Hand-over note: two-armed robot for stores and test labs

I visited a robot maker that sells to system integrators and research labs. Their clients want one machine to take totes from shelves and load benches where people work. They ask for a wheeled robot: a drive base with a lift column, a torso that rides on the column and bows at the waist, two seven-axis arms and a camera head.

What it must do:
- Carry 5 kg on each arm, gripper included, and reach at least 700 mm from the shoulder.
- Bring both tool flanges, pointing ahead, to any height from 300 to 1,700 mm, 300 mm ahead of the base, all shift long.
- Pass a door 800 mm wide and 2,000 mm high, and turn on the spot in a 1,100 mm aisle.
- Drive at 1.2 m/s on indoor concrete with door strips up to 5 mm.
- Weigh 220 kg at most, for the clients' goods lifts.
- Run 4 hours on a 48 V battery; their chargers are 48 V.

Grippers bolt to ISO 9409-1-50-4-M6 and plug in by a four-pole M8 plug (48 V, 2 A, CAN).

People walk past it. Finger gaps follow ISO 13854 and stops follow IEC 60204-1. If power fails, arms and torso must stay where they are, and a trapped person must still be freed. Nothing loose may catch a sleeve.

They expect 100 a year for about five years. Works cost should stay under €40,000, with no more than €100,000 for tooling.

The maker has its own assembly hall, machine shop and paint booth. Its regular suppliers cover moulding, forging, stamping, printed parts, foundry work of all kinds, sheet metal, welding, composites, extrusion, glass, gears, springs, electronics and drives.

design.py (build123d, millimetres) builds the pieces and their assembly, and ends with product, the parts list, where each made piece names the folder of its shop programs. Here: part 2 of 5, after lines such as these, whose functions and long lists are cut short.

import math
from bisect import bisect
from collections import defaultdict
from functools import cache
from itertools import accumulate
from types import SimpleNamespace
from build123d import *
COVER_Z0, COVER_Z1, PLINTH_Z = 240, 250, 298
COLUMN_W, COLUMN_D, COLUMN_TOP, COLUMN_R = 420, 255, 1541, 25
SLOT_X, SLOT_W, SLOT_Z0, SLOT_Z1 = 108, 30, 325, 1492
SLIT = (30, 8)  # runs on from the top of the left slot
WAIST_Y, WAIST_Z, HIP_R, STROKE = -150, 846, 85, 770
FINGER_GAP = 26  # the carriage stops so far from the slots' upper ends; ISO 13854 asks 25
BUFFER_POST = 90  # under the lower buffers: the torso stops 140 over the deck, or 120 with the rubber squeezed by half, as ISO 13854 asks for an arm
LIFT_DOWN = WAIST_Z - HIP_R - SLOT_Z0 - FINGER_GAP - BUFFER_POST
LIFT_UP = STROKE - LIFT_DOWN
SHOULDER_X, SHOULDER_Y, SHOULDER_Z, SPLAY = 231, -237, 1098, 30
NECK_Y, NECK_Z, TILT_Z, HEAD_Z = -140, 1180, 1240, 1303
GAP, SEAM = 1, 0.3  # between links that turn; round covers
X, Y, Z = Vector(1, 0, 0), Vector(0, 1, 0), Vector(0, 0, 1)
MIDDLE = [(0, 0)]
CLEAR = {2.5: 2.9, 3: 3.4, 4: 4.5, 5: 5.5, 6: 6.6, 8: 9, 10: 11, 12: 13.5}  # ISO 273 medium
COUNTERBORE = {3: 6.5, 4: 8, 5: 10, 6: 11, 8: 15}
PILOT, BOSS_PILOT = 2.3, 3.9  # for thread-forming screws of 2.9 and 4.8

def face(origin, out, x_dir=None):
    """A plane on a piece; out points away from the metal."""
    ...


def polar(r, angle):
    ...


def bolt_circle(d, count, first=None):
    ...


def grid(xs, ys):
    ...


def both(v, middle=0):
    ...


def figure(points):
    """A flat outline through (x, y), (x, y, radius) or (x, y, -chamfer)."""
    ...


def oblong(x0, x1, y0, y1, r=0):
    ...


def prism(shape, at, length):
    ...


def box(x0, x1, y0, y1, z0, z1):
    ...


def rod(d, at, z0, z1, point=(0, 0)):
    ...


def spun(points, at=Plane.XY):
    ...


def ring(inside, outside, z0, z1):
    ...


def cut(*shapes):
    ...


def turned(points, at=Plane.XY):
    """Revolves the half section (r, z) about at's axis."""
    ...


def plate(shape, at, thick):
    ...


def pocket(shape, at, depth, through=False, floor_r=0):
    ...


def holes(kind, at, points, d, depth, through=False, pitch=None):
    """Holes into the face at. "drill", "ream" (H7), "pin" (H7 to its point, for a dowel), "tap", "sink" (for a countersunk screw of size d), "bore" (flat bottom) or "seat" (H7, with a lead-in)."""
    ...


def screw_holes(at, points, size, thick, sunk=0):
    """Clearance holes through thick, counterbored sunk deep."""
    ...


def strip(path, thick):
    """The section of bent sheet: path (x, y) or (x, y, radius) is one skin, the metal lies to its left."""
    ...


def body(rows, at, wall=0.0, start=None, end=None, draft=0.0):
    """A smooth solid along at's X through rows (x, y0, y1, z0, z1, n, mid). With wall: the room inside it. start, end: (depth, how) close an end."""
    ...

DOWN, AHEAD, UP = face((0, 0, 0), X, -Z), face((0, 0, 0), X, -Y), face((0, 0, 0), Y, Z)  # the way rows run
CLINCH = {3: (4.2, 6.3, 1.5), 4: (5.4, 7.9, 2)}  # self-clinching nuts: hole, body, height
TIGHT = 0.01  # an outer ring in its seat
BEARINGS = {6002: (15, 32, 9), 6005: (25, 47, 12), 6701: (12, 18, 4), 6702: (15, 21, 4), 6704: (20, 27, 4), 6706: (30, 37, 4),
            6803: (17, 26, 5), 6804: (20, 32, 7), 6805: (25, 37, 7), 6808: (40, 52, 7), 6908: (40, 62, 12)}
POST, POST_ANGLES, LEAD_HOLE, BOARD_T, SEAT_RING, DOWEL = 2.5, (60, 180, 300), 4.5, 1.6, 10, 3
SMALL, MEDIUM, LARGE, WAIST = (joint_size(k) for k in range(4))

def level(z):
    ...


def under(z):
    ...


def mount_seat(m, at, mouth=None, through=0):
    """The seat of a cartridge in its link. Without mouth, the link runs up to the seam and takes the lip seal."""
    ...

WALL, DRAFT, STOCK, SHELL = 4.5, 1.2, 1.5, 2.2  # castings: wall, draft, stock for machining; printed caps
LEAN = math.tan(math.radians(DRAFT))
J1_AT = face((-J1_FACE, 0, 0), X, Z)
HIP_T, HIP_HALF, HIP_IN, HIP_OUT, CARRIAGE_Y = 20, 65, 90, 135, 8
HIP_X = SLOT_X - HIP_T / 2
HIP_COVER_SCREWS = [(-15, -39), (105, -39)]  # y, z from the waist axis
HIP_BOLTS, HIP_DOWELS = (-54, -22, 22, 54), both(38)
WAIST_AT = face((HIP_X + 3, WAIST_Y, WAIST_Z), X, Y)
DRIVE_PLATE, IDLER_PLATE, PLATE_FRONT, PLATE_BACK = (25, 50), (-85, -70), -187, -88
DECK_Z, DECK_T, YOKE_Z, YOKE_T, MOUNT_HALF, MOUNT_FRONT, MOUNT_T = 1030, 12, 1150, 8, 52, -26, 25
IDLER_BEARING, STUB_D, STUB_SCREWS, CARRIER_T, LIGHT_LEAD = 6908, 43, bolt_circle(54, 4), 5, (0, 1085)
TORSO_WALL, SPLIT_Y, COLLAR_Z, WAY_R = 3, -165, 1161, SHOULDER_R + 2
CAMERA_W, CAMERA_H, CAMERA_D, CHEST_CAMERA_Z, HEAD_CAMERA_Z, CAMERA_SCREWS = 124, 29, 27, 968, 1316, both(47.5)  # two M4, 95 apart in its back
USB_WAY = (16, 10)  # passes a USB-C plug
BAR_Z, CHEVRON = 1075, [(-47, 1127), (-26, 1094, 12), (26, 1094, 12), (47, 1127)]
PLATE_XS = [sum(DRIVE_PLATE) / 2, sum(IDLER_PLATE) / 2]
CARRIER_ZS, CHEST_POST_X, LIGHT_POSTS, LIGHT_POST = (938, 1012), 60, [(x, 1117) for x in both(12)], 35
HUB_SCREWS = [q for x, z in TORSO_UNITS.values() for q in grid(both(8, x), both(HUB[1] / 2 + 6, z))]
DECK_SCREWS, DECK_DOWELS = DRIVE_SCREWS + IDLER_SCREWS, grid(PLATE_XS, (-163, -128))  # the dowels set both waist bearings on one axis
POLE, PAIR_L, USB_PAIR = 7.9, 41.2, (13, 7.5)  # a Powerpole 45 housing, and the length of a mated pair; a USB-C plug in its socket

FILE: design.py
PORT_Y, PORTS_AT, BAY_DEPTH, HOLDER_H = 73.5, {-9: -38, -3: -18, 3: 2, 9: 22}, 6, 12.8  # on the right hip bracket, back and down from the waist axis: each trunk cable's port
HOLDER_SCREWS, HOLDER_FOOT = grid([PORT_Y], (-55, 38)), 4
BACK_SCREWS = [(x, 960) for x in PLATE_XS] + [(x, DECK_Z + DECK_T / 2) for x in both(55)]
COLLAR_SCREWS = [(x, YOKE_Z + YOKE_T / 2) for x in both(40)]
SERVO_L, SERVO_W, SERVO_CASE, SERVO_H = 40, 21.4, 45, 51.1
SERVO_SCREWS, HORN_SCREWS = grid((17, 26), both(7)), bolt_circle(14, 4)
PAN_AT, TILT_AT = face((0, NECK_Y, YOKE_Z), Z, Y), face((-SERVO_CASE, NECK_Y, TILT_Z), -X, Z)
TORSO_ROWS = [(WAIST_Z - HIP_R, -113, 113, -235, -65, 9, WAIST_Y), (856, -113, 113, -235, -65, 8, WAIST_Y), (892, -113, 113, -237, -65, (5.4, 3.6), SPLIT_Y), (932, -115.5, 115.5, -239, -64, (4.5, 2.6), SPLIT_Y),
              (990, -123, 123, -245, -62, (4.5, 2.1), SPLIT_Y), (1050, -132, 132, -251, -60, (4.5, 1.9), SPLIT_Y), (1100, -136, 136, -253, -60, (4.5, 1.85), SPLIT_Y),
              (1135, -137, 137, -250, -60, (4.5, 1.85), SPLIT_Y), (NECK_Z, -137, 137, -245, -60, (4.5, 1.85), SPLIT_Y)]
COLLAR_FRONT, COLLAR_BACK = [(32, 1087, 14), (94, COLLAR_Z, 60)], [(55, 1142, 8), (72, COLLAR_Z, 8)]  # half of its lower edge
CHEST_POSTS = grid(both(CHEST_POST_X), CARRIER_ZS)


def front(y):
    """A face that looks forward: its points are (x, z)."""
    return face((0, y, 0), -Y, X)


def rear(y, points):
    """A face that looks back, and the points (x, z) on it."""
    return face((0, y, 0), Y, X), [(x, -z) for x, z in points]


def beside(x, side, points):
    """A face at x that looks toward side, and the points (y, z) on it."""
    return face((x, 0, 0), X * side, Y), [(y, side * z) for y, z in points]


def stadium(w, h, z=0):
    return oblong(-w / 2, w / 2, z - h / 2, z + h / 2, h / 2)


def shoulder_frame(side, link=2):
    """Where links 1 and 2 stand: both arms are the same arm, so the right link 1 is turned over."""
    frame = Pos(side * SHOULDER_X, SHOULDER_Y, SHOULDER_Z) * Rot(0, 0, -side * SPLAY)
    return frame * Rot(0, 180, 0) if link == 1 and side < 0 else frame


def mount_plane(side):
    """The output face of J1, its x upward."""
    at = Plane(shoulder_frame(side, 1) * J1_AT.location)
    return face(at.origin, at.z_dir, Z)


def mount_screws(across):
    return [tuple(mount_plane(side).from_local_coords((0, y, MOUNT_FRONT - MOUNT_T / 2)))[:2] for side in (1, -1) for y in both(across)]


def hip_cover_screws(side):
    return [(y, side * z) for y, z in HIP_COVER_SCREWS]


def hip_bracket(side):
    """Drawn on the waist axis, from its inner face outward."""
    length = CARRIAGE_Y - WAIST_Y
    plate(figure([(-HIP_HALF, -HIP_HALF, HIP_HALF - 0.5), (length, -HIP_HALF), (length, HIP_HALF), (-HIP_HALF, HIP_HALF, HIP_HALF - 0.5)]), Plane.XY, HIP_T)
    holes("tap", level(HIP_T), hip_cover_screws(side), 4, 8)
    end = face((length, 0, HIP_T / 2), X, Y)
    holes("tap", end, [(z, 0) for z in HIP_BOLTS], 8, 18)
    holes("ream", end, [(z, 0) for z in HIP_DOWELS], 6, 10)


def make_left_hip_bracket():
    with BuildPart() as p:
        hip_bracket(1)
        holes("seat", under(0), MIDDLE, WAIST.rigid, 3)
        screw_holes(level(HIP_T), WAIST.out_points, WAIST.bolt, HIP_T - 3, HIP_T - 3 - WAIST.link_wall)
        holes("drill", level(HIP_T), WAIST.dowel_point, DOWEL + 0.1, HIP_T - 3, True)
        holes("bore", level(HIP_T), MIDDLE, 56, HIP_T - 3, True)
    return p.part


def make_right_hip_bracket():
    with BuildPart() as p:
        hip_bracket(-1)
        holes("seat", level(HIP_T), MIDDLE, STUB_D, HIP_T, True)
        holes("tap", level(HIP_T), STUB_SCREWS, 4, 10)
        holes("tap", level(HIP_T), HOLDER_SCREWS, 3, 8)
        pocket(oblong(40, 133, -49, 32, 7), level(HIP_T), BAY_DEPTH)  # the connectors' bay
        pocket(oblong(118, CARRIAGE_Y - WAIST_Y + 14, *both(DUCT_HALF), 7), level(HIP_T), 13)  # cable way
    return p.part


def make_plug_pair(wide, high, length=PAIR_L):
    """Two plugs, mated. They lie along x on z = 0."""
    with BuildPart() as p:
        plate(oblong(*both(length / 2), *both(wide / 2), 0.5), Plane.XY, high)
        cut(box(-0.2, 0.2, -wide, wide, high - 0.5, high))
    return p.part


def make_connector_holder():
    """Under the right hip cover, the torso's leads plug into the column's. Its pockets keep each pair mated, and down in the bay."""
    play, (top, *_), floor = 0.2, PORTS_AT.values(), HIP_T - BAY_DEPTH
    room = lambda middle, wide, high, long=PAIR_L / 2 + play: box(*both(long, PORT_Y), *both(wide / 2 + play, middle), floor, floor + high + play)
    with BuildPart() as p:
        plate(oblong(*both(PAIR_L / 2 + 2.5, PORT_Y), HOLDER_SCREWS[0][1] - 5, HOLDER_SCREWS[1][1] + 5, 4), level(HIP_T), HOLDER_H)
        cut(*[room(middle, 2 * POLE, 2 * POLE) for middle in PORTS_AT.values() if middle != top], room(top, 2 * POLE, POLE), room(top, USB_PAIR[0], POLE + USB_PAIR[1]))
        cut(*[room(middle, 12, 14, PAIR_L) for middle in PORTS_AT.values()])  # for the cores
        screw_holes(level(HIP_T + HOLDER_H), HOLDER_SCREWS, 3, HOLDER_H, HOLDER_H - HOLDER_FOOT)
    return p.part


def make_waist_stub():
    r, end = BEARINGS[IDLER_BEARING][0] / 2, -SLOT_X - HIP_T / 2 - IDLER_PLATE[1]
    shoulder = end + IDLER_PLATE[1] - IDLER_PLATE[0] + 1
    with BuildPart() as p:
        turned([(16, 3, -1), (32, 3, -0.5), (32, 0), (STUB_D / 2 - 0.015, 0), (STUB_D / 2 - 0.015, shoulder, -0.5), (r + 0.005, shoulder), (r + 0.005, end, -0.8), (16, end, -1)])
        screw_holes(level(3), STUB_SCREWS, 4, 3)
    return p.part


def make_hip_cover(side):
    """Drawn as its hip bracket is."""
    def shape(inset):
        with BuildPart() as b:
            extrude(level(HIP_IN - HIP_X - inset) * oblong(inset - HIP_R, 300, inset - HIP_R, HIP_R - inset, HIP_R - inset - 0.05), HIP_OUT - HIP_IN, dir=Z)
            fillet(b.edges().group_by(Axis.Z)[-1], 20 - inset)
        return b.part

    with BuildPart() as p:
        add(shape(0))
        cut(shape(2.5), box(-WAIST_Y - 4, 310, -90, 90, -20, 60))
        add([rod(11, Plane.XY, HIP_T, HIP_OUT - HIP_X - 1, point) for point in hip_cover_screws(side)])
        screw_holes(level(HIP_OUT - HIP_X), hip_cover_screws(side), 4, HIP_OUT - HIP_X - HIP_T, HIP_OUT - HIP_X - HIP_T - 4)
    return p.part


def spine(xs, r, shoulder):
    """A plate that stands on the waist axis and carries the shoulder deck."""
    y0, y1, z, x = WAIST_Y - r, WAIST_Y + r, WAIST_Z, sum(xs) / 2
    plate(figure([(y0, z - r, r - 0.5), (y1, z - r, r - 0.5), (y1, z + 30, 50), (PLATE_BACK, z + 80, 40), (PLATE_BACK, DECK_Z), (PLATE_FRONT, DECK_Z), (PLATE_FRONT, z + shoulder, 14), (y0, z + 33, 50)]), Plane.YZ.offset(xs[0]), xs[1] - xs[0])
    holes("tap", level(DECK_Z), [q for q in DECK_SCREWS if xs[0] < q[0] < xs[1]], 6, 16)
    holes("pin", level(DECK_Z), [q for q in DECK_DOWELS if q[0] == x], 6, 10)
    holes("tap", front(PLATE_FRONT), [(x, z) for z in CARRIER_ZS], 4, 9)
    holes("tap", *rear(PLATE_BACK, [q for q in BACK_SCREWS if q[0] == x]), 4, 9)
    pocket(oblong(PLATE_FRONT + 17, PLATE_BACK - 17, z + 92, DECK_Z - 22, 12), Plane.YZ.offset(xs[1]), xs[1] - xs[0], True)


def make_drive_plate():
    floor = WAIST_AT.origin.X + WAIST.z_seat - DRIVE_PLATE[0]
    with BuildPart() as p:
        spine(DRIVE_PLATE, 78, 72)
        mount_seat(WAIST, WAIST_AT, DRIVE_PLATE[1] - WAIST_AT.origin.X, floor)
        holes("bore", WAIST_AT.offset(WAIST.z_seat), MIDDLE, WAIST.can + 1, floor, True)
    return p.part


def make_idler_plate():
    (_, outside, width), at = BEARINGS[IDLER_BEARING], face((IDLER_PLATE[0], WAIST_Y, WAIST_Z), -X)
    with BuildPart() as p:
        spine(IDLER_PLATE, 50, 70)
        holes("seat", at, MIDDLE, outside - TIGHT, width)
        holes("bore", at.offset(-width), MIDDLE, outside - 6, IDLER_PLATE[1] - IDLER_PLATE[0] - width, True)
    return p.part


def make_shoulder_deck():
    with BuildPart() as p:
        plate(figure([(-114, PLATE_BACK, 12), (-114, -135, 20), (-88, PLATE_FRONT, 6), (88, PLATE_FRONT, 6), (114, -135, 20), (114, PLATE_BACK, 12)]), level(DECK_Z), DECK_T)
        screw_holes(level(DECK_Z + DECK_T), DECK_SCREWS, 6, DECK_T, 6)
        holes("ream", level(DECK_Z + DECK_T), DECK_DOWELS, 6, DECK_T, True)
        pocket(oblong(-25, 25, -165, -100, 12), level(DECK_Z + DECK_T), DECK_T, True)
        screw_holes(under(DECK_Z), [(x, -y) for x, y in mount_screws(38)], 6, DECK_T, 6)
        holes("tap", *rear(PLATE_BACK, BACK_SCREWS[2:]), 4, 9)
    return p.part


def make_shoulder_mount():
    """Drawn on J1's output face, x upward."""
    low, high, z = DECK_Z + DECK_T - SHOULDER_Z, YOKE_Z - SHOULDER_Z, MOUNT_FRONT - MOUNT_T / 2
    with BuildPart() as p:
        plate(oblong(low, high, -MOUNT_HALF, MOUNT_HALF, 3), level(MOUNT_FRONT - MOUNT_T), MOUNT_T)
        mount_seat(LARGE, Plane.XY, MOUNT_FRONT)
        holes("bore", level(LARGE.z_seat), MIDDLE, LARGE.can + 1, LARGE.z_seat - MOUNT_FRONT + MOUNT_T, True)
        holes("tap", face((low, 0, z), -X, Y), [(y, 0) for y in both(38)], 6, 14)
        holes("tap", face((high, 0, z), X, Y), [(y, 0) for y in both(40)], 5, 11)
    return p.part


def make_neck_yoke():
    with BuildPart() as p:
        plate(figure([(-101, -100, 6), (-101, -120, 10), (-62, PLATE_FRONT, 6), (62, PLATE_FRONT, 6), (101, -120, 10), (101, -100, 6)]), level(YOKE_Z), YOKE_T)
        screw_holes(level(YOKE_Z + YOKE_T), mount_screws(40), 5, YOKE_T, 5)
        holes("bore", PAN_AT.offset(YOKE_T), MIDDLE, 23, YOKE_T, True)
        holes("bore", PAN_AT.offset(YOKE_T), SERVO_SCREWS, 5, 3)
        holes("drill", PAN_AT.offset(YOKE_T - 3), SERVO_SCREWS, CLEAR[2.5], YOKE_T - 3, True)
        holes("tap", *rear(-100, COLLAR_SCREWS), 3, 8)
    return p.part


def make_camera_carrier():
    z0, z1, at = CARRIER_ZS[0] - 10, CARRIER_ZS[1] + 10, front(PLATE_FRONT - CARRIER_T)
    with BuildPart() as p:
        plate(figure([(-87, z0, 5), (87, z0, 5), (87, z1, 5), (22, z1, 8), (22, 1126, 5), (-22, 1126, 5), (-22, z1, 8), (-87, z1, 5)]), front(PLATE_FRONT), CARRIER_T)
        screw_holes(at, grid(PLATE_XS, CARRIER_ZS), 4, CARRIER_T)
        screw_holes(at, CHEST_POSTS, 5, CARRIER_T)
        holes("sink", *rear(PLATE_FRONT, grid(CAMERA_SCREWS, [CHEST_CAMERA_Z])), 4, CARRIER_T)
        cut(prism(stadium(*USB_WAY, CHEST_CAMERA_Z), at, -CARRIER_T))
        holes("drill", at, [LIGHT_LEAD], 10, CARRIER_T, True)
        holes("tap", at, LIGHT_POSTS, 3, CARRIER_T, True)
        holes("tap", at, HUB_SCREWS, 4, CARRIER_T, True)
    return p.part


def make_depth_camera():
    """Its back is z = 0."""
    with BuildPart() as p:
        plate(stadium(CAMERA_W, CAMERA_H), Plane.XY, CAMERA_D)
        pocket(stadium(CAMERA_W - 5, CAMERA_H - 5), level(CAMERA_D), 0.6)
        holes("bore", level(CAMERA_D - 0.6), [(-47.5, 0), (24, 0), (47.5, 0)], 11, 1.2)
        holes("bore", level(CAMERA_D - 0.6), [(2, 0)], 8, 0.6)
        pocket(oblong(-38, -6, -7, 7, 2), level(CAMERA_D - 0.6), 0.6)  # the projector's window
        holes("bore", under(0), [(x, 0) for x in CAMERA_SCREWS], 4, 6)
    return p.part


@cache
def torso_skin(wall=0):
    z = WAIST_Z - HIP_R + wall + 1  # the drum's bottom is a flat V, as draft
    keel = figure([(WAIST_Y + run, z + abs(run) * LEAN) for run in (-30, 0, 30)] + [(WAIST_Y + 30, 700), (WAIST_Y - 30, 700)])
    return body(TORSO_ROWS, UP, wall, start=(HIP_R, "y"), end=(22, "dome"), draft=DRAFT).cut(prism(keel, Plane.YZ.offset(-150), 300))


def hip_ways():
    """What the hip covers take from the shells; it opens toward the back by the draft."""
    r, rise = HIP_R + 3, math.tan(math.radians(0.8))
    profile = lambda side: figure([(0, -110 * side), (200, -110 * side), (200, (r + (200 - r) * rise) * side), (0, (r - r * rise) * side, r)])
    return [prism(profile(side), face((side * (HIP_IN - GAP), WAIST_Y - r, WAIST_Z), (side, rise, 0), (-side * rise, 1, 0)), 90) for side in (1, -1)]


def shoulder_ways(open_behind):
    """The holes for the shoulders. In the chest they run out to the back, so that it goes on over them."""
    wide = lambda s: WAY_R + s * 2 * LEAN
    profile = lambda side: figure([(way * wide(s), -side * s, r) for way, s, r in ((1, -WAY_R, WAY_R - 2.3), (1, 90, 0), (-1, 90, 0), (-1, -WAY_R, WAY_R - 2.3))])
    return [prism(profile(side), mount_plane(side).offset(-22), 110) if open_behind else rod(2 * WAY_R, mount_plane(side), -22, 70) for side in (1, -1)]


def collar_zone(gap):
    """Its lower edge falls from the split to the front and to the back, as draft for the shells."""
    def rim(line, y):
        drop = gap + 1.3 * LEAN * abs(y - SPLIT_Y)
        half = [(x, z - drop, r) for x, z, r in [*line, (170, COLLAR_Z, 0)]] + [(170, 1200, 0)]
        return front(y) * figure(half + [(-x, z, r) for x, z, r in half[::-1]]).outer_wire()

    fore, aft = (Solid.make_loft([rim(line, SPLIT_Y), rim(line, y)], True) for line, y in ((COLLAR_FRONT, -270), (COLLAR_BACK, -45)))
    return fore.fuse(aft)


def chest_zone(gap):
    return prism(figure([(-290, 700), (WAIST_Y + gap, 700), (WAIST_Y + gap, 860), (SPLIT_Y + gap, 900), (SPLIT_Y + gap, 1230), (-290, 1230)]), Plane.YZ.offset(-190), 380)


def flared(w, h, z, y):
    """A stadium that widens by the draft from y to the front."""
    return Solid.make_loft([front(y - run) * stadium(w + 2 * run * LEAN, h + 2 * run * LEAN, z).outer_wire() for run in (0, 55)], True)


def cone(d, at, point, length=65, lean=LEAN):
    return Solid.make_loft([Wire.make_circle(d / 2 + run * lean, Plane(at.location * Pos(*point, run))) for run in (0, length / 2, length)])


def light_bar(play):
    return flared(101 + play, 9 + play, BAR_Z, -225)


def light_chevron(play):
    shape = strip(CHEVRON, 8)
    return prism(Face(shape.outer_wire().offset_2d(play / 2)) if play else shape, front(-225), 40)


CHEST_WINDOW_Y = PLATE_FRONT - CARRIER_T - CAMERA_D


@cache
def chest_form():
    """The chest as a solid lump, and the room that the mould's core takes from it."""
    at, floor = front(PLATE_FRONT - CARRIER_T), CHEST_WINDOW_Y + 5
    window = prism(stadium(CAMERA_W + 2, CAMERA_H + 2, CHEST_CAMERA_Z), front(floor + 2.5), 10)
    bosses = [cone(8.5, at, point).cut(cone(BOSS_PILOT, at, point, 70, -LEAN / 2)) for point in CHEST_POSTS]
    lump = torso_skin().cut(collar_zone(SEAM), flared(141, 40, CHEST_CAMERA_Z, floor).fuse(window), light_bar(0.2))
    return lump, torso_skin(TORSO_WALL).cut(flared(146, 45, CHEST_CAMERA_Z, floor + 2.5), *bosses).fuse(*hip_ways(), *shoulder_ways(True))


@cache
def back_form():
    at, spots = rear(PLATE_BACK, BACK_SCREWS)
    wells = [cone(13, at, spot, 40).cut(rod(CLEAR[4], at, 0, 3, spot)) for spot in spots]
    lump = torso_skin().cut(collar_zone(SEAM), *hip_ways(), *[cone(8, at.offset(3), spot, 40) for spot in spots])
    return lump, torso_skin(TORSO_WALL).cut(*wells, *hip_ways()).fuse(*shoulder_ways(False))


def make_chest():
    lump, room = chest_form()
    with BuildPart() as p:
        add(lump & chest_zone(-SEAM / 2))
        cut(room)
    return p.part


def make_chest_bezel():
    with BuildPart() as p:
        plate(stadium(140.8, 39.8), Plane.XY, 5)
        pocket(stadium(CAMERA_W + 1, CAMERA_H + 1), level(5), 5, True)
    return p.part


def make_torso_back():
    lump, room = back_form()
    with BuildPart() as p:
        add(lump)
        cut(chest_zone(SEAM / 2))
        cut(room)
    return p.part


def make_collar():
    at, spots = rear(-100, COLLAR_SCREWS)
    with BuildPart() as p:
        add(torso_skin() & collar_zone(0))
        cut(torso_skin(TORSO_WALL))
        add([rod(COUNTERBORE[3] + 4, at, 0, 45, spot) & torso_skin(1) for spot in spots])
        screw_holes(at.offset(45), spots, 3, 45, 41)
        cut(rod(34, PAN_AT, 10, 40), light_chevron(0.2))
    return p.part


def make_chest_bar():
    with BuildPart() as p:
        add(torso_skin() & light_bar(0))
        cut(torso_skin(TORSO_WALL))
    return p.part


def make_chest_chevron():
    with BuildPart() as p:
        add(torso_skin() & light_chevron(0))
        cut(torso_skin(TORSO_WALL))
    return p.part


def make_board(w, h, points, d=3.2):
    with BuildPart() as p:
        plate(oblong(-w / 2, w / 2, -h / 2, h / 2, 2), Plane.XY, BOARD_T)
        holes("bore", level(BOARD_T), points, d, BOARD_T)
    return p.part


CHEST_BOARD_Z = 1098
CHEST_BOARD = (96, 60, [(x, z - CHEST_BOARD_Z) for x, z in LIGHT_POSTS])


# ---------------------------------------------------------------- head
HEAD_ROWS = [(-195, 93, 39, 38), (-190, 97.5, 43.5, 41), (-180, 100.5, 46.5, 43), (-160, 102, 47.5, 42), (-135, 102, 47.5, 40), (-112, 101, 46.5, 38), (-97, 98, 43.5, 35), (-88, 92, 38, 30), (-84, 82, 29, 22)]  # y, half width, half height, corner
EAR_ROWS = [(70, -22, 26, 44), (64, -44, 23, 35), (57, -63, 15, 24), (53, -78, 9, 15), (52, -85, 5, 7)]  # x, z from the head's middle, half axes
NECK_ROWS = [(NECK_Z + GAP, -28, 28, -168, -112, 2, NECK_Y), (1198, -30, 30, -168, -112, 2.2, NECK_Y), (1214, -40, 40, -167, -113, 3, NECK_Y), (1230, -48, 48, -166, -114, 5, NECK_Y),
             (1252, -48, 48, -164, -116, 6, NECK_Y), (1273, -48, 48, -155, -125, 6, NECK_Y)]
HEAD_WALL, FACE_W, FACE_H, FACE_Y, BEZEL_SCREWS = 2.5, 180, 72, HEAD_ROWS[0][0], [(-180, z) for z in both(21, HEAD_Z)]


@cache
def head_skin(inset=0):
    rows = [(y - inset * (k == len(HEAD_ROWS) - 1) + 2 * (k == 0 < inset), w - inset, h - inset, r - inset) for k, (y, w, h, r) in enumerate(HEAD_ROWS) if not (inset > 0 and k == len(HEAD_ROWS) - 2)]
    return Solid.make_loft([front(y) * oblong(-w, w, HEAD_Z - h, HEAD_Z + h, r).outer_wire() for y, w, h, r in rows])


def make_head_shell():
    horn = TILT_AT.offset(SERVO_H - SERVO_CASE)
    with BuildPart() as p:
        add(head_skin())
        add([Solid.make_loft([face((side * x, NECK_Y, HEAD_Z + z), Z, Y) * Wire.make_ellipse(b, a) for x, z, a, b in EAR_ROWS]) for side in (1, -1)])
        cut(head_skin(HEAD_WALL))
        add([rod(10, Plane.YZ, side * 76, side * 105, point) & head_skin(1) for side in (1, -1) for point in BEZEL_SCREWS])
        cut(box(-SERVO_H, SERVO_H, NECK_Y - 40, NECK_Y + 40, 1200, HEAD_Z - 30), prism(stadium(FACE_W, FACE_H, HEAD_Z), front(FACE_Y + 22), 24))
        add(rod(8, face((SERVO_H + 1, NECK_Y, TILT_Z), -X), 0, 8))  # idler pin
        holes("bore", horn.offset(30), HORN_SCREWS, 5, 27)
        holes("drill", horn.offset(3), HORN_SCREWS, CLEAR[2.5], 3, True)
        for side in (1, -1):
            at, spots = beside(side * 105, side, BEZEL_SCREWS)
            holes("bore", at, spots, 6, 12)
            holes("drill", at.offset(-12), spots, CLEAR[3], 14, True)
    return p.part


def make_head_bezel():
    back = FACE_Y + CAMERA_D + 1
    with BuildPart() as p:
        plate(stadium(FACE_W - 2 * SEAM, FACE_H - 2 * SEAM, HEAD_Z), front(FACE_Y + 2.5), 2.5)
        plate(stadium(CAMERA_W + 6, CAMERA_H + 6, HEAD_CAMERA_Z), front(back + 3), CAMERA_D + 2)
        add(prism(stadium(FACE_W - 2 * SEAM, FACE_H - 2 * SEAM, HEAD_Z), front(FACE_Y + 20), 18).cut(box(-72, 72, -200, -150, 1200, 1400)))
        pocket(stadium(CAMERA_W + 1, CAMERA_H + 1, HEAD_CAMERA_Z), front(FACE_Y), CAMERA_D + 1)
        screw_holes(front(back), grid(CAMERA_SCREWS, [HEAD_CAMERA_Z]), 4, 3)
        pocket(stadium(*USB_WAY, HEAD_CAMERA_Z), front(back), 3, True)
        for side in (1, -1):
            holes("bore", *beside(side * FACE_W / 2, side, BEZEL_SCREWS), PILOT, 18)
    return p.part


def make_head_cap():
    """The left one; turned over about y, it fits the right side."""
    with BuildPart() as p:
        add(head_skin(-4) & prism(oblong(-146, -94, *both(31, HEAD_Z), 12), Plane.YZ.offset(60), 60))
        cut(head_skin(-0.15))
    return p.part


def make_neck():
    horn = PAN_AT.offset(SERVO_H - SERVO_CASE)
    with BuildPart() as p:
        add(body(NECK_ROWS, UP))
        turned([(0, 0), (10.5, 0), (10.5, 2.5), (15.5, 2.5), (15.5, 28), (0, 28)], horn)
        cut(body(NECK_ROWS[1:], UP, 3.2) & box(-44, 44, -200, -80, 1200, 1280), rod(25, horn, 4, 50), box(-SERVO_CASE, 10, *both(SERVO_W / 2 + 0.4, NECK_Y), TILT_Z - 10.4, 1280))
        cut(rod(21, TILT_AT, -1, 5), prism(oblong(*both(4.2, NECK_Y), TILT_Z - 4.2, 1290, 4.15), Plane.YZ.offset(40), 10), box(-9, 3, NECK_Y + 5, NECK_Y + 20, YOKE_Z + 11, YOKE_Z + 24))
        screw_holes(horn.offset(4), HORN_SCREWS, 2.5, 4)
        holes("bore", TILT_AT.offset(5), SERVO_SCREWS, 5, 2)
        screw_holes(TILT_AT.offset(3), SERVO_SCREWS, 2.5, 3)
    return p.part


def make_servo_case():
    """The output face is z = 0, and the case runs toward +x."""
    with BuildPart() as p:
        plate(oblong(-10, SERVO_L - 10, *both(SERVO_W / 2), 2), level(-SERVO_CASE), SERVO_CASE)
        holes("bore", Plane.XY, MIDDLE, 8.1, 12)
        holes("bore", Plane.XY, SERVO_SCREWS, 2.5, 7)
    return p.part


def make_servo_horn():
    top = SERVO_H - SERVO_CASE
    with BuildPart() as p:
        turned([(0, -11.9), (4, -11.9), (4, 0.1), (10, 0.1), (10, top), (0, top)])
        holes("bore", level(top), HORN_SCREWS, 2.5, top)
    return p.part


# ---------------------------------------------------------------- column
SHEET, BEND = 2, 4  # thickness and outside radius of panels
FOOT_Z, END_T, HEAD_PLATE_Z = 240, 15, 1478
UPRIGHT_W, UPRIGHT_D, UPRIGHT_Y, UPRIGHT_WALL, GEAR_WALL = 80, 120, 58, 3.5, 7
UPRIGHT_Z, UPRIGHT_BACK, UPRIGHT_MID = FOOT_Z + END_T, UPRIGHT_Y + UPRIGHT_D, UPRIGHT_Y + UPRIGHT_D / 2
UPRIGHT_FACE, RAIL_EDGE, BOSS_T = UPRIGHT_Y + 1, 3, 12  # the rail's seat is milled 1 proud of the raw face, with a datum edge; the bosses in the sides
END_DOWELS = grid(both((UPRIGHT_W - BOSS_T) / 2), [UPRIGHT_MID])
COLUMN_DOWELS = [(side * SLOT_X + x, y) for side in (1, -1) for x, y in END_DOWELS]  # they hold both rails parallel
PORTS = grid(both(32), both(52, UPRIGHT_MID))
PORT_SCREWS = [(side * SLOT_X + x, y) for side in (1, -1) for x, y in PORTS]
FOOT_SCREWS = grid(both(177), (56, 166, 218)) + grid(both(40), [218])
RAIL_Z0, RAIL_L, RAIL_W, RAIL_H, RAIL_PITCH = 325, 1150, 20, 17.5, 60  # size 20 profile rail
RAIL_HOLES = [RAIL_Z0 + 35 + RAIL_PITCH * k for k in range(19)]

CARRIAGE_BACK, CARRIAGE_Z0, CARRIAGE_Z1, BLOCK_ZS, BLOCK_SCREWS = UPRIGHT_Y - 30, 781, SLOT_Z1 - FINGER_GAP - LIFT_UP, (806, 980), grid(both(16), both(18))
# A hat section is bonded behind the strip between the slots, and its foot is screwed to the foot plate: 100 N bend the strip by 3 at mid height
HAT_HALF, HAT_CROWN, HAT_DEPTH, HAT_ZS = SLOT_X - SLOT_W / 2 - 2, 68, 9, (FOOT_Z + 1, SLOT_Z1 + 20)
HAT_BACK, HAT_SCREWS = 2 * SHEET + HAT_DEPTH, grid(both(52), [FOOT_Z + END_T / 2])
RECESS_HALF, RECESS_Y = 80, HAT_BACK + 6  # the carriage passes the hat with 4 of room, duct cover included
SCREW_Y, SCREW_D, SCREW_LEAD, NUT_T, NUT_SCREWS, BUFFER_H, BUFFER_X = 70, 20, 10, 40, bolt_circle(47, 4), 40, 51
NUT_Z = HEAD_PLATE_Z - BUFFER_H - LIFT_UP - NUT_T
NUT_BOLTS, NUT_BOLT_SUNK = grid(both(50), both(10, NUT_Z + NUT_T / 2)), 4.5
BLOCK_TOP = NUT_Z - LIFT_DOWN - BUFFER_H - BUFFER_POST
BLOCK_Z, PILLARS, MOTOR_SCREWS, SUPPORT_SCREWS = BLOCK_TOP - 90, grid(both(55), both(24, SCREW_Y)), bolt_circle(90, 4), bolt_circle(50, 4)  # 80 frame servo, FK15 support
SUPPORT_FLANGE, SUPPORT_SPIGOT, SUPPORT_COLLAR, JOURNAL_L, DRIVE_END_L, MOTOR_SHAFT_L = 15, 17, 4, 47, 20, 35  # FK15 and its screw end; a motor shaft of 40 fits too
SCREW_SHOULDER, PILLAR_CLAMP = BLOCK_TOP + SUPPORT_FLANGE + SUPPORT_COLLAR, 25
SCREW_END, COUPLING_ZS = SCREW_SHOULDER - JOURNAL_L - DRIVE_END_L, (18, 60)  # the coupling's ends, above the motor's face
COUPLING_SCREWS = grid([13.5], (COUPLING_ZS[0] + 7, COUPLING_ZS[1] - 7))
SWITCH_Y, SWITCH_ZS, NUT_BACK = 89, (NUT_Z - LIFT_DOWN + 2, NUT_Z + NUT_T + LIFT_UP - 2), SCREW_Y + 44  # the switches trip 2 before the buffers
LOOP_X, LOOP_Y, LOOP_Z, LOOP_DROP, LOOP_HOLE = 42, (NUT_BACK + UPRIGHT_BACK) / 2, 805, 18, 30  # the hanging cable loop; its fixed end is lower by LOOP_DROP
LOOP_BOTTOM, TRUNK_D = 510, 5.5  # the hanging loop rolls half as far as the carriage, so its bottom stays between 350 and 735
# With the carriage on its buffers and the battery drawn, the lift motor drops 40 out of its coupling, moves back off the cross web and leaves through the battery's bay.
MOTOR_WAY, MOTOR_NOTCH_Z = (43, 196), 192  # half width, to y; the floor of the cross web's notch
LOOP_SCREWS = grid(both(10, -LOOP_X), [NUT_Z + 15])
# The trunk crosses over the nut bracket, between screw and buffer, and goes down inside the carriage, so that it never lies over the drive block
DUCT_X, DUCT_HALF, DUCT_FLOOR, DUCT_TOP, CLIP_Y, CLIP_H = -26, 13, RECESS_Y + 6, NUT_Z + NUT_T + 10, 102, 17
CLIP_SCREWS, DUCT_SCREWS = grid(both(18, DUCT_X), [CLIP_Y]), [(-5, 836), (-5, 1002), (-48, 1002), (-70, 870)]
GEAR_Z0, GEAR_Z1, GEAR_T, GEAR_TAB, UNIT_PITCH = 540, 1390, 5, (30, 470), 100  # the tab: half width, from z
GEAR_SCREWS = grid(both(SLOT_X + 15), (560, 830, 1100, 1370))
COLUMN_UNITS = {"Shorting relay": (56, 40, 40, [510]), "Lift drive": (130, 80, 38, [610]), "Converter": (170, 100, 42, [745]), "Arm controller": (180, 128, 47, [930, 1088]), "Computer": (200, 140, 62, [1260])}  # w, h, depth, heights
PANEL_ZS, PANEL_Y, PANEL_TOP_SCREWS, PANEL_FOOT = [1486 - 238 * k for k in range(5)], 13, [(y, HEAD_PLATE_Z + END_T / 2) for y in (113, 197)], (92, 323)
RIB_T, RIB_SCREW_ZS = 12, PANEL_ZS[2::2]  # three ribs a side tie the casing to the uprights
RIB_ZS, CLINCH_ZS = [PANEL_FOOT[1], *RIB_SCREW_ZS], [z for z in PANEL_ZS if z not in RIB_SCREW_ZS]
BACK_PANEL_SCREWS, BACK_TOP = grid(both(COLUMN_W / 2 - 13), [330 + 285 * k for k in range(5)]), 1500
INSERT_LINE = [(145, PLINTH_Z), (145, 750, 70), (243, 815, 3), (243, PLINTH_Z)]
SIDE_LIGHT, SIDE_LIGHT_T = (32, 238, 1513, 19), 10  # from y, to y, z, height
SIDE_BOARD = (196, 22, grid(both(93), [0]))
BUTTONS = {"Stop button": (110, 1435), "Main switch": (-110, 1435), "Charging socket": (165, 1000), "Brake release button": (165, 860), "Release selector": (165, 800)}
FAN_AT, FAN_SCREWS = (0, 1435), grid(both(35.75), both(35.75))
ARCH_Y, ARCH_D, ARCH_TOP, ARCH_HALF, ARCH_T = 100, 120, 1780, 189, 3
ARCH_OUT = [(ARCH_HALF, COLUMN_TOP), (ARCH_HALF, 1688, 30), (100, ARCH_TOP, 30), (-100, ARCH_TOP, 30), (-ARCH_HALF, 1688, 30), (-ARCH_HALF, COLUMN_TOP)]
ARCH_IN = [(158, COLUMN_TOP), (158, 1675, 8), (92, 1747, 8), (-92, 1747, 8), (-158, 1675, 8), (-158, COLUMN_TOP)]
ARCH_SCREWS, DOME_SCREWS, ARCH_CABLE = grid(both(176), both(42, ARCH_Y + ARCH_D / 2)), grid(both(22), both(22)), (176, ARCH_Y + ARCH_D / 2)
ARCH_STEP, LINER_SCREW_Y = 1.5, ARCH_Y + 10  # the faces stand back from the liner all round the opening; the screws inside the arch take cable ties
LINER_SCREWS = [beside(side * ARCH_IN[0][0], -side, grid([LINER_SCREW_Y], (1562, 1615))) for side in (1, -1)] + [(under(ARCH_IN[2][1]), grid(both(60), [-LINER_SCREW_Y]))]
ROOF_POST = COLUMN_TOP - SHEET - HEAD_PLATE_Z - END_T  # four carry roof and arch on the head plate
HOOD, HOOD_SCREWS = (176, 26, 74, 13), grid(both(140), [50])  # half width, from y, to y, height
ANTENNA_AT, ANTENNA_Z, ANTENNA_T = (0, 50), COLUMN_TOP + HOOD[3] - 3, 0.8


def upright_section():
    """The extrusion: outline, room, screw ports."""
    x, y0, y1, w, pad = UPRIGHT_W / 2, UPRIGHT_FACE, UPRIGHT_BACK, UPRIGHT_WALL, UPRIGHT_Y - RAIL_EDGE
    boss = [(x - w, UPRIGHT_MID - 7, 2), (x - BOSS_T, UPRIGHT_MID - 7, 3), (x - BOSS_T, UPRIGHT_MID + 7, 3), (x - w, UPRIGHT_MID + 7, 2)]
    half = [(14, UPRIGHT_Y + 8, 2), (17, y0 + w, 2), (x - 15, y0 + w, 2), (x - 15, y0 + 14, 5), (x - w, y0 + 14, 2), *boss, (x - w, y1 - 15, 2), (x - 15, y1 - 15, 5), (x - 15, y1 - GEAR_WALL, 2)]
    outside = figure([(-x, y0, 3), (-15, y0, 1), (-15, pad, 1), (13, pad, 1), (13, y0, 0.8), (x, y0, 3), (x, y1, 3), (-x, y1, 3)])
    return outside, figure(half + [(-a, b, r) for a, b, r in half[::-1]]), PORTS


def make_upright():
    outside, room, ports = upright_section()
    with BuildPart() as p:
        extrude(level(UPRIGHT_Z) * outside, HEAD_PLATE_Z - UPRIGHT_Z, dir=Z)
        cut(prism(room, level(0), 2000), *[rod(6.75, Plane.XY, 0, 2000, port) for port in ports])
        pocket(oblong(-RAIL_W / 2, 17, UPRIGHT_Z - 20, HEAD_PLATE_Z + 20, 9), front(UPRIGHT_Y - RAIL_EDGE), RAIL_EDGE)
        holes("pin", level(HEAD_PLATE_Z), END_DOWELS, 6, 10)
        holes("pin", under(UPRIGHT_Z), [(x, -y) for x, y in END_DOWELS], 6, 10)
        holes("tap", level(HEAD_PLATE_Z), ports, 8, 22, True)
        holes("tap", under(UPRIGHT_Z), [(x, -y) for x, y in ports], 8, 22, True)
        holes("tap", front(UPRIGHT_Y), grid([0], RAIL_HOLES), 5, 8, True)
        holes("tap", *rear(UPRIGHT_BACK, grid(both(15), sorted({z for _, z in GEAR_SCREWS}))), 4, GEAR_WALL, True)
        for side in (1, -1):
            holes("tap", *beside(side * UPRIGHT_W / 2, side, grid(both(7, SWITCH_Y), SWITCH_ZS)), 3, UPRIGHT_WALL, True)
            holes("tap", *beside(side * UPRIGHT_W / 2, side, grid([UPRIGHT_MID], RIB_ZS)), 6, BOSS_T, True)
    return p.part


def make_foot_plate():
    half = [(*MOTOR_WAY, 12), (MOTOR_WAY[0], HAT_BACK, 2), (61, HAT_BACK, 2), (61, 36, 8), (190, 36, 8), (190, 74, 6), (158, 74, 12), (158, 146, 12), (190, 146, 6), (190, 232, 8)]
    with BuildPart() as p:
        plate(figure(half + [(-a, b, r) for a, b, r in half[::-1]]), level(FOOT_Z), END_T)
        screw_holes(level(UPRIGHT_Z), FOOT_SCREWS, 10, END_T)
        holes("ream", level(UPRIGHT_Z), COLUMN_DOWELS, 6, END_T, True)
        screw_holes(under(FOOT_Z), [(x, -y) for x, y in PORT_SCREWS], 8, END_T, 8.5)
        screw_holes(under(FOOT_Z), [(x, -y) for x, y in PILLARS], 6, END_T, 7)
        holes("tap", front(HAT_BACK), HAT_SCREWS, 4, 10)
    return p.part


def make_head_plate():
    (_, outside, width), x, top = BEARINGS[6002], COLUMN_W / 2 - SHEET, HEAD_PLATE_Z + END_T
    half = [(152, 46, 6), (152, 101, 8), (x, 101, 3), (x, 125, 3), (152, 125, 8), (152, 185, 8), (x, 185, 3), (x, 209, 3)]
    with BuildPart() as p:
        plate(figure(half + [(-a, b, r) for a, b, r in half[::-1]]), level(HEAD_PLATE_Z), END_T)
        screw_holes(level(top), PORT_SCREWS, 8, END_T, 8.5)
        screw_holes(level(top), ARCH_SCREWS, 6, END_T)
        holes("ream", level(top), COLUMN_DOWELS, 6, END_T, True)
        holes("seat", level(top), [(0, SCREW_Y)], outside - TIGHT, width)
        holes("bore", level(top - width), [(0, SCREW_Y)], outside - 4, END_T - width, True)
        holes("tap", level(top), grid(both(BUFFER_X), [SCREW_Y]), 6, END_T, True)
        pocket(oblong(-58, 58, 104, 190, 12), level(top), END_T, True)
        for side in (1, -1):
            holes("tap", *beside(side * x, side, PANEL_TOP_SCREWS), 3, 8)
    return p.part


def rail_section(play):
    """Size 20 profile rail, its foot at y = 0."""
    half = [(10, 0), (10, -4), (7, -7), (7, -10), (10, -12.5), (10, -15.5), (8, -RAIL_H)]
    return figure([(side * (x + play), y - play * (y < -13)) for side, run in ((1, half), (-1, half[::-1])) for x, y in run])


def make_rail():
    with BuildPart() as p:
        extrude(level(RAIL_Z0) * rail_section(0), RAIL_L, dir=Z)
        holes("bore", front(-RAIL_H), grid([0], RAIL_HOLES), 9.5, 8.5)
        holes("drill", front(8.5 - RAIL_H), grid([0], RAIL_HOLES), 6, RAIL_H - 8.5, True)
    return p.part


def make_rail_block():
    with BuildPart() as p:
        plate(oblong(-22, 22, -30, -4.6, 1), level(-38.5), 77)
        cut(prism(rail_section(0.05), level(-40), 80))
        holes("bore", front(-30), BLOCK_SCREWS, 5, 8)
    return p.part


def make_carriage():
    thick, at, recess = CARRIAGE_BACK - CARRIAGE_Y, front(CARRIAGE_Y), front(RECESS_Y)
    (x0, x1), (z0, z1), web = both(DUCT_HALF, DUCT_X), both(DUCT_HALF, WAIST_Z), CARRIAGE_BACK - RECESS_Y
    with BuildPart() as p:
        plate(oblong(-136, 136, CARRIAGE_Z0, CARRIAGE_Z1, 10), front(CARRIAGE_BACK), thick)
        screw_holes(at, [(x + a, z + b) for x, z in grid(both(SLOT_X), BLOCK_ZS) for a, b in BLOCK_SCREWS], 5, thick, 6)
        pocket(oblong(*both(RECESS_HALF), CARRIAGE_Z0 - 14, CARRIAGE_Z1 + 14, 10), at, thick - web)
        holes("bore", recess, NUT_BOLTS, 16, NUT_BOLT_SUNK)
        screw_holes(recess.offset(-NUT_BOLT_SUNK), NUT_BOLTS, 8, web - NUT_BOLT_SUNK)
        pocket(figure([(-122, z0, 7), (x1, z0, 16), (x1, DUCT_TOP + 10, 7), (x0, DUCT_TOP + 10, 7), (x0, z1, 16), (-122, z1, 7)]), at, DUCT_FLOOR - CARRIAGE_Y)
        pocket(oblong(x0, x1, DUCT_TOP - 22, DUCT_TOP + 10, 7), front(DUCT_FLOOR), CARRIAGE_BACK - DUCT_FLOOR, True)
        holes("tap", recess, DUCT_SCREWS, 3, web, True)
        holes("drill", at, grid(both(SLOT_X), [WAIST_Z + z for z in HIP_DOWELS]), 6.1, thick, True)
        screw_holes(*rear(CARRIAGE_BACK, grid(both(SLOT_X), [WAIST_Z + z for z in HIP_BOLTS])), 8, thick, 8.5)
    return p.part


def make_duct_cover():
    x, top = 2 - RECESS_HALF, CARRIAGE_Z1 - 4
    with BuildPart() as p:
        plate(figure([(x, 828, 4), (2, 828, 4), (2, top, 4), (-56, top, 4), (-56, 880, 12), (x, 880, 4)]), front(RECESS_Y), SHEET)
        holes("sink", front(RECESS_Y - SHEET), DUCT_SCREWS, 3, SHEET)
    return p.part


def make_cable_clip():
    """A split clamp that grips the four trunk cables side by side."""
    top = NUT_Z + NUT_T + CLIP_H
    with BuildPart() as p:
        plate(oblong(*both(23, DUCT_X), *both(5, CLIP_Y), 2), level(top - CLIP_H), CLIP_H)
        cut(prism(oblong(*both(2 * TRUNK_D + 0.75, DUCT_X), *both(TRUNK_D / 2, DUCT_TOP), TRUNK_D / 2 - 0.05), front(CLIP_Y + 6), 12))
        screw_holes(level(top), CLIP_SCREWS, 3, CLIP_H)
    return p.part


def make_nut_bracket():
    with BuildPart() as p:
        plate(oblong(-61, 61, CARRIAGE_BACK, NUT_BACK, 4), level(NUT_Z), NUT_T)
        holes("seat", level(NUT_Z + NUT_T), [(0, SCREW_Y)], 36, NUT_T, True)
        holes("tap", under(NUT_Z), [(x, y - SCREW_Y) for x, y in NUT_SCREWS], 6, 13)
        holes("tap", level(NUT_Z + NUT_T), CLIP_SCREWS, 3, 10)
        holes("tap", front(CARRIAGE_BACK), NUT_BOLTS, 8, 18)
        holes("tap", *rear(NUT_BACK, LOOP_SCREWS), 4, 10)
    return p.part


def make_loop_bracket():
    with BuildPart() as p:
        extrude(Plane.YZ.offset(-LOOP_X - 19) * strip([(NUT_BACK, NUT_Z + 25), (NUT_BACK, LOOP_Z, BEND), (LOOP_Y + 20, LOOP_Z)], SHEET), 38, dir=X)
        screw_holes(*rear(NUT_BACK + SHEET, LOOP_SCREWS), 4, SHEET)
        holes("drill", *rear(NUT_BACK + SHEET, [(-LOOP_X, WAIST_Z)]), LOOP_HOLE, SHEET, True)
        holes("drill", level(LOOP_Z + SHEET), [(-LOOP_X, LOOP_Y)], LOOP_HOLE, SHEET, True)
    return p.part


def make_ball_screw():
    """20 x 10, ends for an FK15 support below and a 6002 above."""
    top = HEAD_PLATE_Z + END_T
    with BuildPart() as p:
        turned([(0, SCREW_END), (6, SCREW_END, -0.5), (6, SCREW_END + DRIVE_END_L), (7.5, SCREW_END + DRIVE_END_L), (7.5, SCREW_SHOULDER), (SCREW_D / 2, SCREW_SHOULDER),
                (SCREW_D / 2, top - 9), (7.5, top - 9), (7.5, top + 1, -0.5), (0, top + 1)])
    return p.part


def make_ball_nut():
    with BuildPart() as p:
        turned([(SCREW_D / 2 + 0.05, -10), (29, -10), (29, 0), (17.98, 0), (17.98, 38, -0.5), (SCREW_D / 2 + 0.05, 38)])
        screw_holes(under(-10), NUT_SCREWS, 6, 10)
    return p.part


def make_support_housing():
    with BuildPart() as p:
        turned([(11, -SUPPORT_SPIGOT), (19.98, -SUPPORT_SPIGOT, -0.5), (19.98, 0), (31.5, 0), (31.5, SUPPORT_FLANGE), (11, SUPPORT_FLANGE), (11, 4), (14.05, 0), (11, -4)])
        screw_holes(level(SUPPORT_FLANGE), SUPPORT_SCREWS, 5, SUPPORT_FLANGE, 5)
    return p.part


def make_support_sleeve():
    top = SCREW_SHOULDER - BLOCK_TOP
    low = top - JOURNAL_L + 1
    with BuildPart() as p:
        turned([(7.49, low), (12.5, low), (12.5, low + 8), (10.9, low + 8), (10.9, -4), (13.95, 0), (10.9, 4), (10.9, top), (7.49, top)])  # inner rings, collars and lock nut as one
    return p.part


def make_drive_block():
    middle = [(0, -SCREW_Y)]
    with BuildPart() as p:
        plate(oblong(-65, 65, *both(39, SCREW_Y), 8), level(BLOCK_Z), BLOCK_TOP - BLOCK_Z)
        holes("tap", level(BLOCK_TOP), [(x, y + SCREW_Y) for x, y in SUPPORT_SCREWS], 5, 12)
        holes("tap", level(BLOCK_TOP), grid(both(BUFFER_X), [SCREW_Y]), 6, 16)
        holes("bore", level(BLOCK_TOP), PILLARS, COUNTERBORE[6], BLOCK_TOP - BLOCK_Z - PILLAR_CLAMP)
        screw_holes(under(BLOCK_Z), [(x, -y) for x, y in PILLARS], 6, PILLAR_CLAMP)
        holes("seat", under(BLOCK_Z), middle, 70, 4)
        holes("bore", under(BLOCK_Z + 4), middle, 42, BLOCK_TOP - BLOCK_Z - 4 - SUPPORT_SPIGOT)
        holes("ream", under(BLOCK_TOP - SUPPORT_SPIGOT), middle, 40, SUPPORT_SPIGOT, True)  # bored in line with the motor's pilot
        holes("tap", under(BLOCK_Z), [(x, y - SCREW_Y) for x, y in MOTOR_SCREWS], 6, 14)
        holes("bore", *rear(SCREW_Y + 39, [(x, BLOCK_Z + z) for x, z in COUPLING_SCREWS]), 10, 30, True)  # in line with the coupling's screws
    return p.part


def make_pillar(length, d=16):
    with BuildPart() as p:
        turned([(0, 0), (d / 2, 0), (d / 2, length), (0, length)])
        holes("tap", level(length), MIDDLE, 6, 17)
        holes("tap", under(0), MIDDLE, 6, 17)
    return p.part


def make_lift_motor():
    """80 frame: pilot 70, bolt circle 90. Its face is z = 0."""
    with BuildPart() as p:
        plate(oblong(-40, 40, -40, 40, 5), level(-8), 8)
        plate(oblong(-39, 39, -39, 39, -23), level(-170), 162)
        turned([(0, 0), (34.98, 0), (34.98, 3, -0.4), (0, 3)])
        screw_holes(under(-8), MOTOR_SCREWS, 6, 8)
        holes("bore", level(3), MIDDLE, 19.1, 43)
    return p.part


def make_lift_motor_shaft():
    with BuildPart() as p:
        turned([(0, -39.9), (9.5, -39.9), (9.5, MOTOR_SHAFT_L, -0.5), (0, MOTOR_SHAFT_L)])
    return p.part


def make_coupling():
    (z0, z1), step = COUPLING_ZS, SCREW_END - BLOCK_Z - 1
    with BuildPart() as p:
        turned([(9.49, z0), (19, z0, -0.5), (19, z0 + 14), (17, z0 + 14), (17, z1 - 14), (19, z1 - 14), (19, z1, -0.5), (5.99, z1), (5.99, step), (9.49, step)])
        cut(box(0, 20, -0.75, 0.75, 0, z0 + 15), box(0, 20, -0.75, 0.75, z1 - 15, z1 + 1))
        holes("bore", *rear(20, COUPLING_SCREWS), 7.4, 15)
        holes("bore", *rear(5, COUPLING_SCREWS), CLEAR[4], 5)
        holes("bore", *rear(0, COUPLING_SCREWS), 4, 10)
    return p.part


def make_buffer():
    with BuildPart() as p:
        turned([(0, -12), (3, -12), (3, 0), (10, 0), (10, BUFFER_H, 2), (0, BUFFER_H)])
    return p.part


def make_limit_switch():
    with BuildPart() as p:
        plate(oblong(-22, 12, -7, 7, 2), Plane.XY, 6)
        holes("bore", level(6), grid(both(7), [0]), 6, 3.5)
        screw_holes(level(2.5), grid(both(7), [0]), 3, 2.5)
    return p.part


def unit_screws(w, h):
    return grid(both(min(UNIT_PITCH, w - 16) / 2), both(h / 2 + 6))


def make_unit(w, h, depth):
    """A boxed electrical unit on its flanged base, with cooling ribs."""
    with BuildPart() as p:
        plate(oblong(-w / 2, w / 2, *both(h / 2 + 12), 3), Plane.XY, 2)
        plate(oblong(-w / 2, w / 2, -h / 2, h / 2, 3), level(2), depth - 2)
        cut(*[box(x - 3, x + 3, -h, h, depth - 4, depth) for x in range(14 - w // 2, w // 2 - 8, 14)])
        screw_holes(level(2), unit_screws(w, h), 4, 2)
    return p.part


def make_gear_plate():
    y, half = UPRIGHT_BACK + GEAR_T, [(*GEAR_TAB, 6), (GEAR_TAB[0], GEAR_Z0, 6), (SLOT_X + 32, GEAR_Z0, 6), (SLOT_X + 32, GEAR_Z1, 6)]
    with BuildPart() as p:
        plate(figure(half + [(-a, b, r) for a, b, r in half[::-1]]), front(y), GEAR_T)
        screw_holes(*rear(y, GEAR_SCREWS), 4, GEAR_T)
        holes("tap", *rear(y, [(a, z + b) for w, h, _, zs in COLUMN_UNITS.values() for z in zs for a, b in unit_screws(w, h)]), 4, GEAR_T, True)
        holes("tap", *rear(y, [(-x, z - LOOP_DROP) for x, z in LOOP_SCREWS]), 4, GEAR_T, True)
        holes("drill", *rear(y, [(LOOP_X, WAIST_Z - LOOP_DROP)]), LOOP_HOLE, GEAR_T, True)
    return p.part


def make_panel_rib():
    """The left one; turned over about y, it fits the right side. Its lip hooks round the upright's corner."""
    x0, x1, y = SLOT_X + UPRIGHT_W / 2, COLUMN_W / 2 - SHEET, UPRIGHT_FACE
    outline = [(x0 - 6, y - 8, 2), (x0 + 4, y - 8, 6), (x1 - 18, PANEL_Y - 8, 3), (x1 - SHEET, PANEL_Y - 8, 1), (x1 - SHEET, PANEL_FOOT[0] - 16), (x1, PANEL_FOOT[0] - 10), (x1, PANEL_FOOT[0] + 10, 2),
               (x0 + 12, UPRIGHT_MID - 10, 3), (x0 + 12, UPRIGHT_MID + 9, 2), (x0, UPRIGHT_MID + 9), (x0, y, 2), (x0 - 6, y)]
    with BuildPart() as p:
        plate(figure(outline), level(-RIB_T / 2), RIB_T)
        screw_holes(*beside(x0 + 12, 1, [(UPRIGHT_MID, 0)]), 6, 12)
        holes("tap", *beside(x1 - SHEET, 1, [(PANEL_Y, 0)]), 3, 8)
        holes("tap", *beside(x1, 1, [(PANEL_FOOT[0], 0)]), 3, 8)
    return p.part


def make_column_front():
    x, top = COLUMN_W / 2 - SHEET, COLUMN_TOP - COLUMN_R - 8
    with BuildPart() as p:
        extrude(Plane.YZ.offset(-x) * strip([(COLUMN_D, BACK_TOP + 4), (COLUMN_D, COLUMN_TOP, COLUMN_R), (0, COLUMN_TOP, COLUMN_R), (0, top + 3)], SHEET), 2 * x, dir=X)
        extrude(level(PLINTH_Z) * strip([(-x, 22), (-x, 0, BEND), (x, 0, BEND), (x, 22)], SHEET), top - PLINTH_Z, dir=Z)
        add(box(BEND + 2 - x, x - BEND - 2, 0, SHEET, top, top + 3))
        cut(*[prism(oblong(*both(SLOT_W / 2, middle), SLOT_Z0, SLOT_Z1, 4), front(5), 10) for middle in both(SLOT_X)])
        cut(prism(stadium(*SLIT).moved(Pos(SLOT_X - (SLOT_W - SLIT[1]) / 2, SLOT_Z1) * Rot(0, 0, 90)), front(5), 10))
        screw_holes(level(COLUMN_TOP), ARCH_SCREWS, 6, SHEET)
        screw_holes(level(COLUMN_TOP), HOOD_SCREWS, 3, SHEET)
        holes("drill", level(COLUMN_TOP), [ARCH_CABLE], 14, SHEET, True)
        holes("drill", level(COLUMN_TOP), [ANTENNA_AT], 10, SHEET, True)
        for side in (1, -1):
            holes("drill", *beside(side * x, side, grid([PANEL_Y], CLINCH_ZS)), CLINCH[3][0], SHEET, True)
            screw_holes(*beside(side * x, side, grid([PANEL_Y], RIB_SCREW_ZS)), 3, SHEET)
    return p.part


def make_front_stiffener():
    half = [(HAT_CROWN, SHEET + HAT_DEPTH, SHEET), (HAT_CROWN + HAT_DEPTH, SHEET, BEND), (HAT_HALF, SHEET)]
    with BuildPart() as p:
        extrude(level(HAT_ZS[0]) * strip([(-x, *rest) for x, *rest in half[::-1]] + half, SHEET), HAT_ZS[1] - HAT_ZS[0], dir=Z)
        screw_holes(front(HAT_BACK - SHEET), HAT_SCREWS, 4, SHEET)
    return p.part


def side_window(play):
    y0, y1, z, h = SIDE_LIGHT
    return oblong(y0 - play, y1 + play, *both(h / 2 + play, z), 7)


def make_column_side(side):
    x, at = side * COLUMN_W / 2, Plane.YZ.offset(side * (COLUMN_W - SHEET) / 2 - SHEET / 2)
    edge = COLUMN_D - BEND
    with BuildPart() as p:
        extrude(at * figure([(0, PLINTH_Z), *INSERT_LINE, (edge, PLINTH_Z), (edge, BACK_TOP - 3), (edge - 2, BACK_TOP - 3), (edge - 2, BACK_TOP), (COLUMN_D, BACK_TOP), (COLUMN_D, COLUMN_TOP, COLUMN_R), (0, COLUMN_TOP, COLUMN_R)]), SHEET, dir=X)
        extrude(level(PLINTH_Z) * strip([(x, edge - 2), (x, COLUMN_D, BEND), (x - side * 22, COLUMN_D)], side * SHEET), BACK_TOP - 3 - PLINTH_Z, dir=Z)
        cut(prism(side_window(0.1), at, SHEET))
        screw_holes(*beside(x, side, grid([PANEL_Y], PANEL_ZS) + PANEL_TOP_SCREWS + [PANEL_FOOT]), 3, SHEET)
        holes("drill", *rear(COLUMN_D, [q for q in BACK_PANEL_SCREWS if q[0] * side > 0]), CLINCH[3][0], SHEET, True)
    return p.part


def make_column_insert():
    with BuildPart() as p:
        plate(oblong(INSERT_LINE[0][0] - 14, COLUMN_D - BEND - 1, PLINTH_Z, INSERT_LINE[2][1] + 14, 3), Plane.YZ, SHEET)
    return p.part


def make_column_back():
    y = COLUMN_D + SHEET
    with BuildPart() as p:
        plate(oblong(*both(COLUMN_W / 2 - BEND), PLINTH_Z, BACK_TOP + 2, 3), front(y), SHEET)
        screw_holes(*rear(y, BACK_PANEL_SCREWS), 3, SHEET)
        screw_holes(*rear(y, [(FAN_AT[0] + a, FAN_AT[1] + b) for a, b in FAN_SCREWS]), 4, SHEET)
        holes("drill", *rear(y, BUTTONS.values()), 22.3, SHEET, True)
        vents = [(140, 380 + 12 * k) for k in range(10)] + [(2 * math.sqrt(36**2 - (9 * k) ** 2) - 4, FAN_AT[1] + 9 * k) for k in range(-3, 4)]
        cut(*[prism(oblong(-w / 2, w / 2, *both(2.5, z), 2.5), front(y), SHEET) for w, z in vents])
    return p.part


def make_side_light():
    """Drawn about its middle, on the panel's inner face; z points into the column."""
    y0, y1, z, h = SIDE_LIGHT
    with BuildPart() as p:
        plate(oblong(*both((y1 - y0) / 2 + 4), *both(h / 2 + 4), 8), Plane.XY, SIDE_LIGHT_T)
        plate(oblong(*both((y1 - y0) / 2), *both(h / 2), 7), under(0), SHEET + 0.5)
        pocket(oblong(-88, 88, -10, 10, 5), level(SIDE_LIGHT_T), SIDE_LIGHT_T - 2)
        holes("tap", level(SIDE_LIGHT_T), SIDE_BOARD[2], 3, 7)
    return p.part


def make_panel_unit(head, high):
    """A 22 mm panel unit: its head stands on z = 0."""
    with BuildPart() as p:
        turned([(0, -42), (10, -42), (10, -12), (11, -12), (11, 0), (15, 0), (15, 4), (11, 4), (11, high - 8), (head / 2, high - 8), (head / 2, high, 4), (0, high)])
    return p.part


def make_selector():
    with BuildPart() as p:
        add(make_panel_unit(24, 14))
        plate(oblong(-3, 3, -8, 8, 2.5), level(14), 10)
    return p.part


def make_fan():
    with BuildPart() as p:
        plate(oblong(-40, 40, -40, 40, 4), Plane.XY, 25)
        cut(spun(ring(34, 76, 4, 25)), *[prism(figure([polar(18, a + 8), polar(38, a + 5), polar(40, a + 45), polar(38, a + 85), polar(18, a + 82), polar(19, a + 45)]), Plane.XY, 4) for a in range(0, 360, 90)])
        add([prism(figure([polar(15, a), polar(36, a + 10), polar(36, a + 38), polar(15, a + 30)]), level(10), 2) for a in range(0, 360, 60)])
        holes("bore", Plane.XY.offset(25), FAN_SCREWS, 4, 25)
    return p.part


def make_arch_face():
    """Two faces and the liner are welded to a channel that opens outward; the white band closes it."""
    with BuildPart() as p:
        plate(figure(ARCH_OUT).cut(strip(ARCH_OUT, SHEET + 0.1), figure(ARCH_IN), strip(ARCH_IN, -ARCH_STEP)).face(), front(ARCH_Y + ARCH_T), ARCH_T)
    return p.part


def make_arch_liner():
    foot, (x, z), crown = ARCH_HALF - SHEET - 1, ARCH_IN[0], face((0, ARCH_Y + ARCH_D / 2, ARCH_IN[2][1] + ARCH_T), Z)
    path = [(foot, z), (x, z, 2 * ARCH_T), *ARCH_IN[1:-1], (-x, z, 2 * ARCH_T), (-foot, z)]
    with BuildPart() as p:
        extrude(front(ARCH_Y + ARCH_D - ARCH_T) * strip(path, -ARCH_T), ARCH_D - 2 * ARCH_T, dir=-Y)
        screw_holes(level(z + ARCH_T), ARCH_SCREWS, 6, ARCH_T)
        holes("drill", level(z + ARCH_T), [ARCH_CABLE], 10, ARCH_T, True)
        screw_holes(crown, DOME_SCREWS, 3, ARCH_T)
        holes("drill", crown, MIDDLE, 16, ARCH_T, True)
        for at, points in LINER_SCREWS:
            holes("tap", at, points, 4, ARCH_T, True)
    return p.part


def make_arch_band():
    with BuildPart() as p:
        extrude(front(ARCH_Y + ARCH_D) * strip(ARCH_OUT, SHEET), ARCH_D, dir=-Y)
        holes("drill", face((0, ARCH_Y + ARCH_D / 2, ARCH_TOP), Z), DOME_SCREWS, 7, SHEET, True)  # for the key of the dome lidar's screws
    return p.part


def make_dome_lidar():
    """Its base is z = 0."""
    with BuildPart() as p:
        turned([(0, 0), (38, 0), (37, 6), (31, 20), (24, 20), (23, 46, 20), (0, 46)])
        holes("bore", under(0), DOME_SCREWS, 3, 6)
    return p.part


def make_antenna():
    with BuildPart() as p:
        plate(oblong(-50, 50, *both(8, ANTENNA_AT[1]), 2), level(ANTENNA_Z - ANTENNA_T), ANTENNA_T)
    return p.part
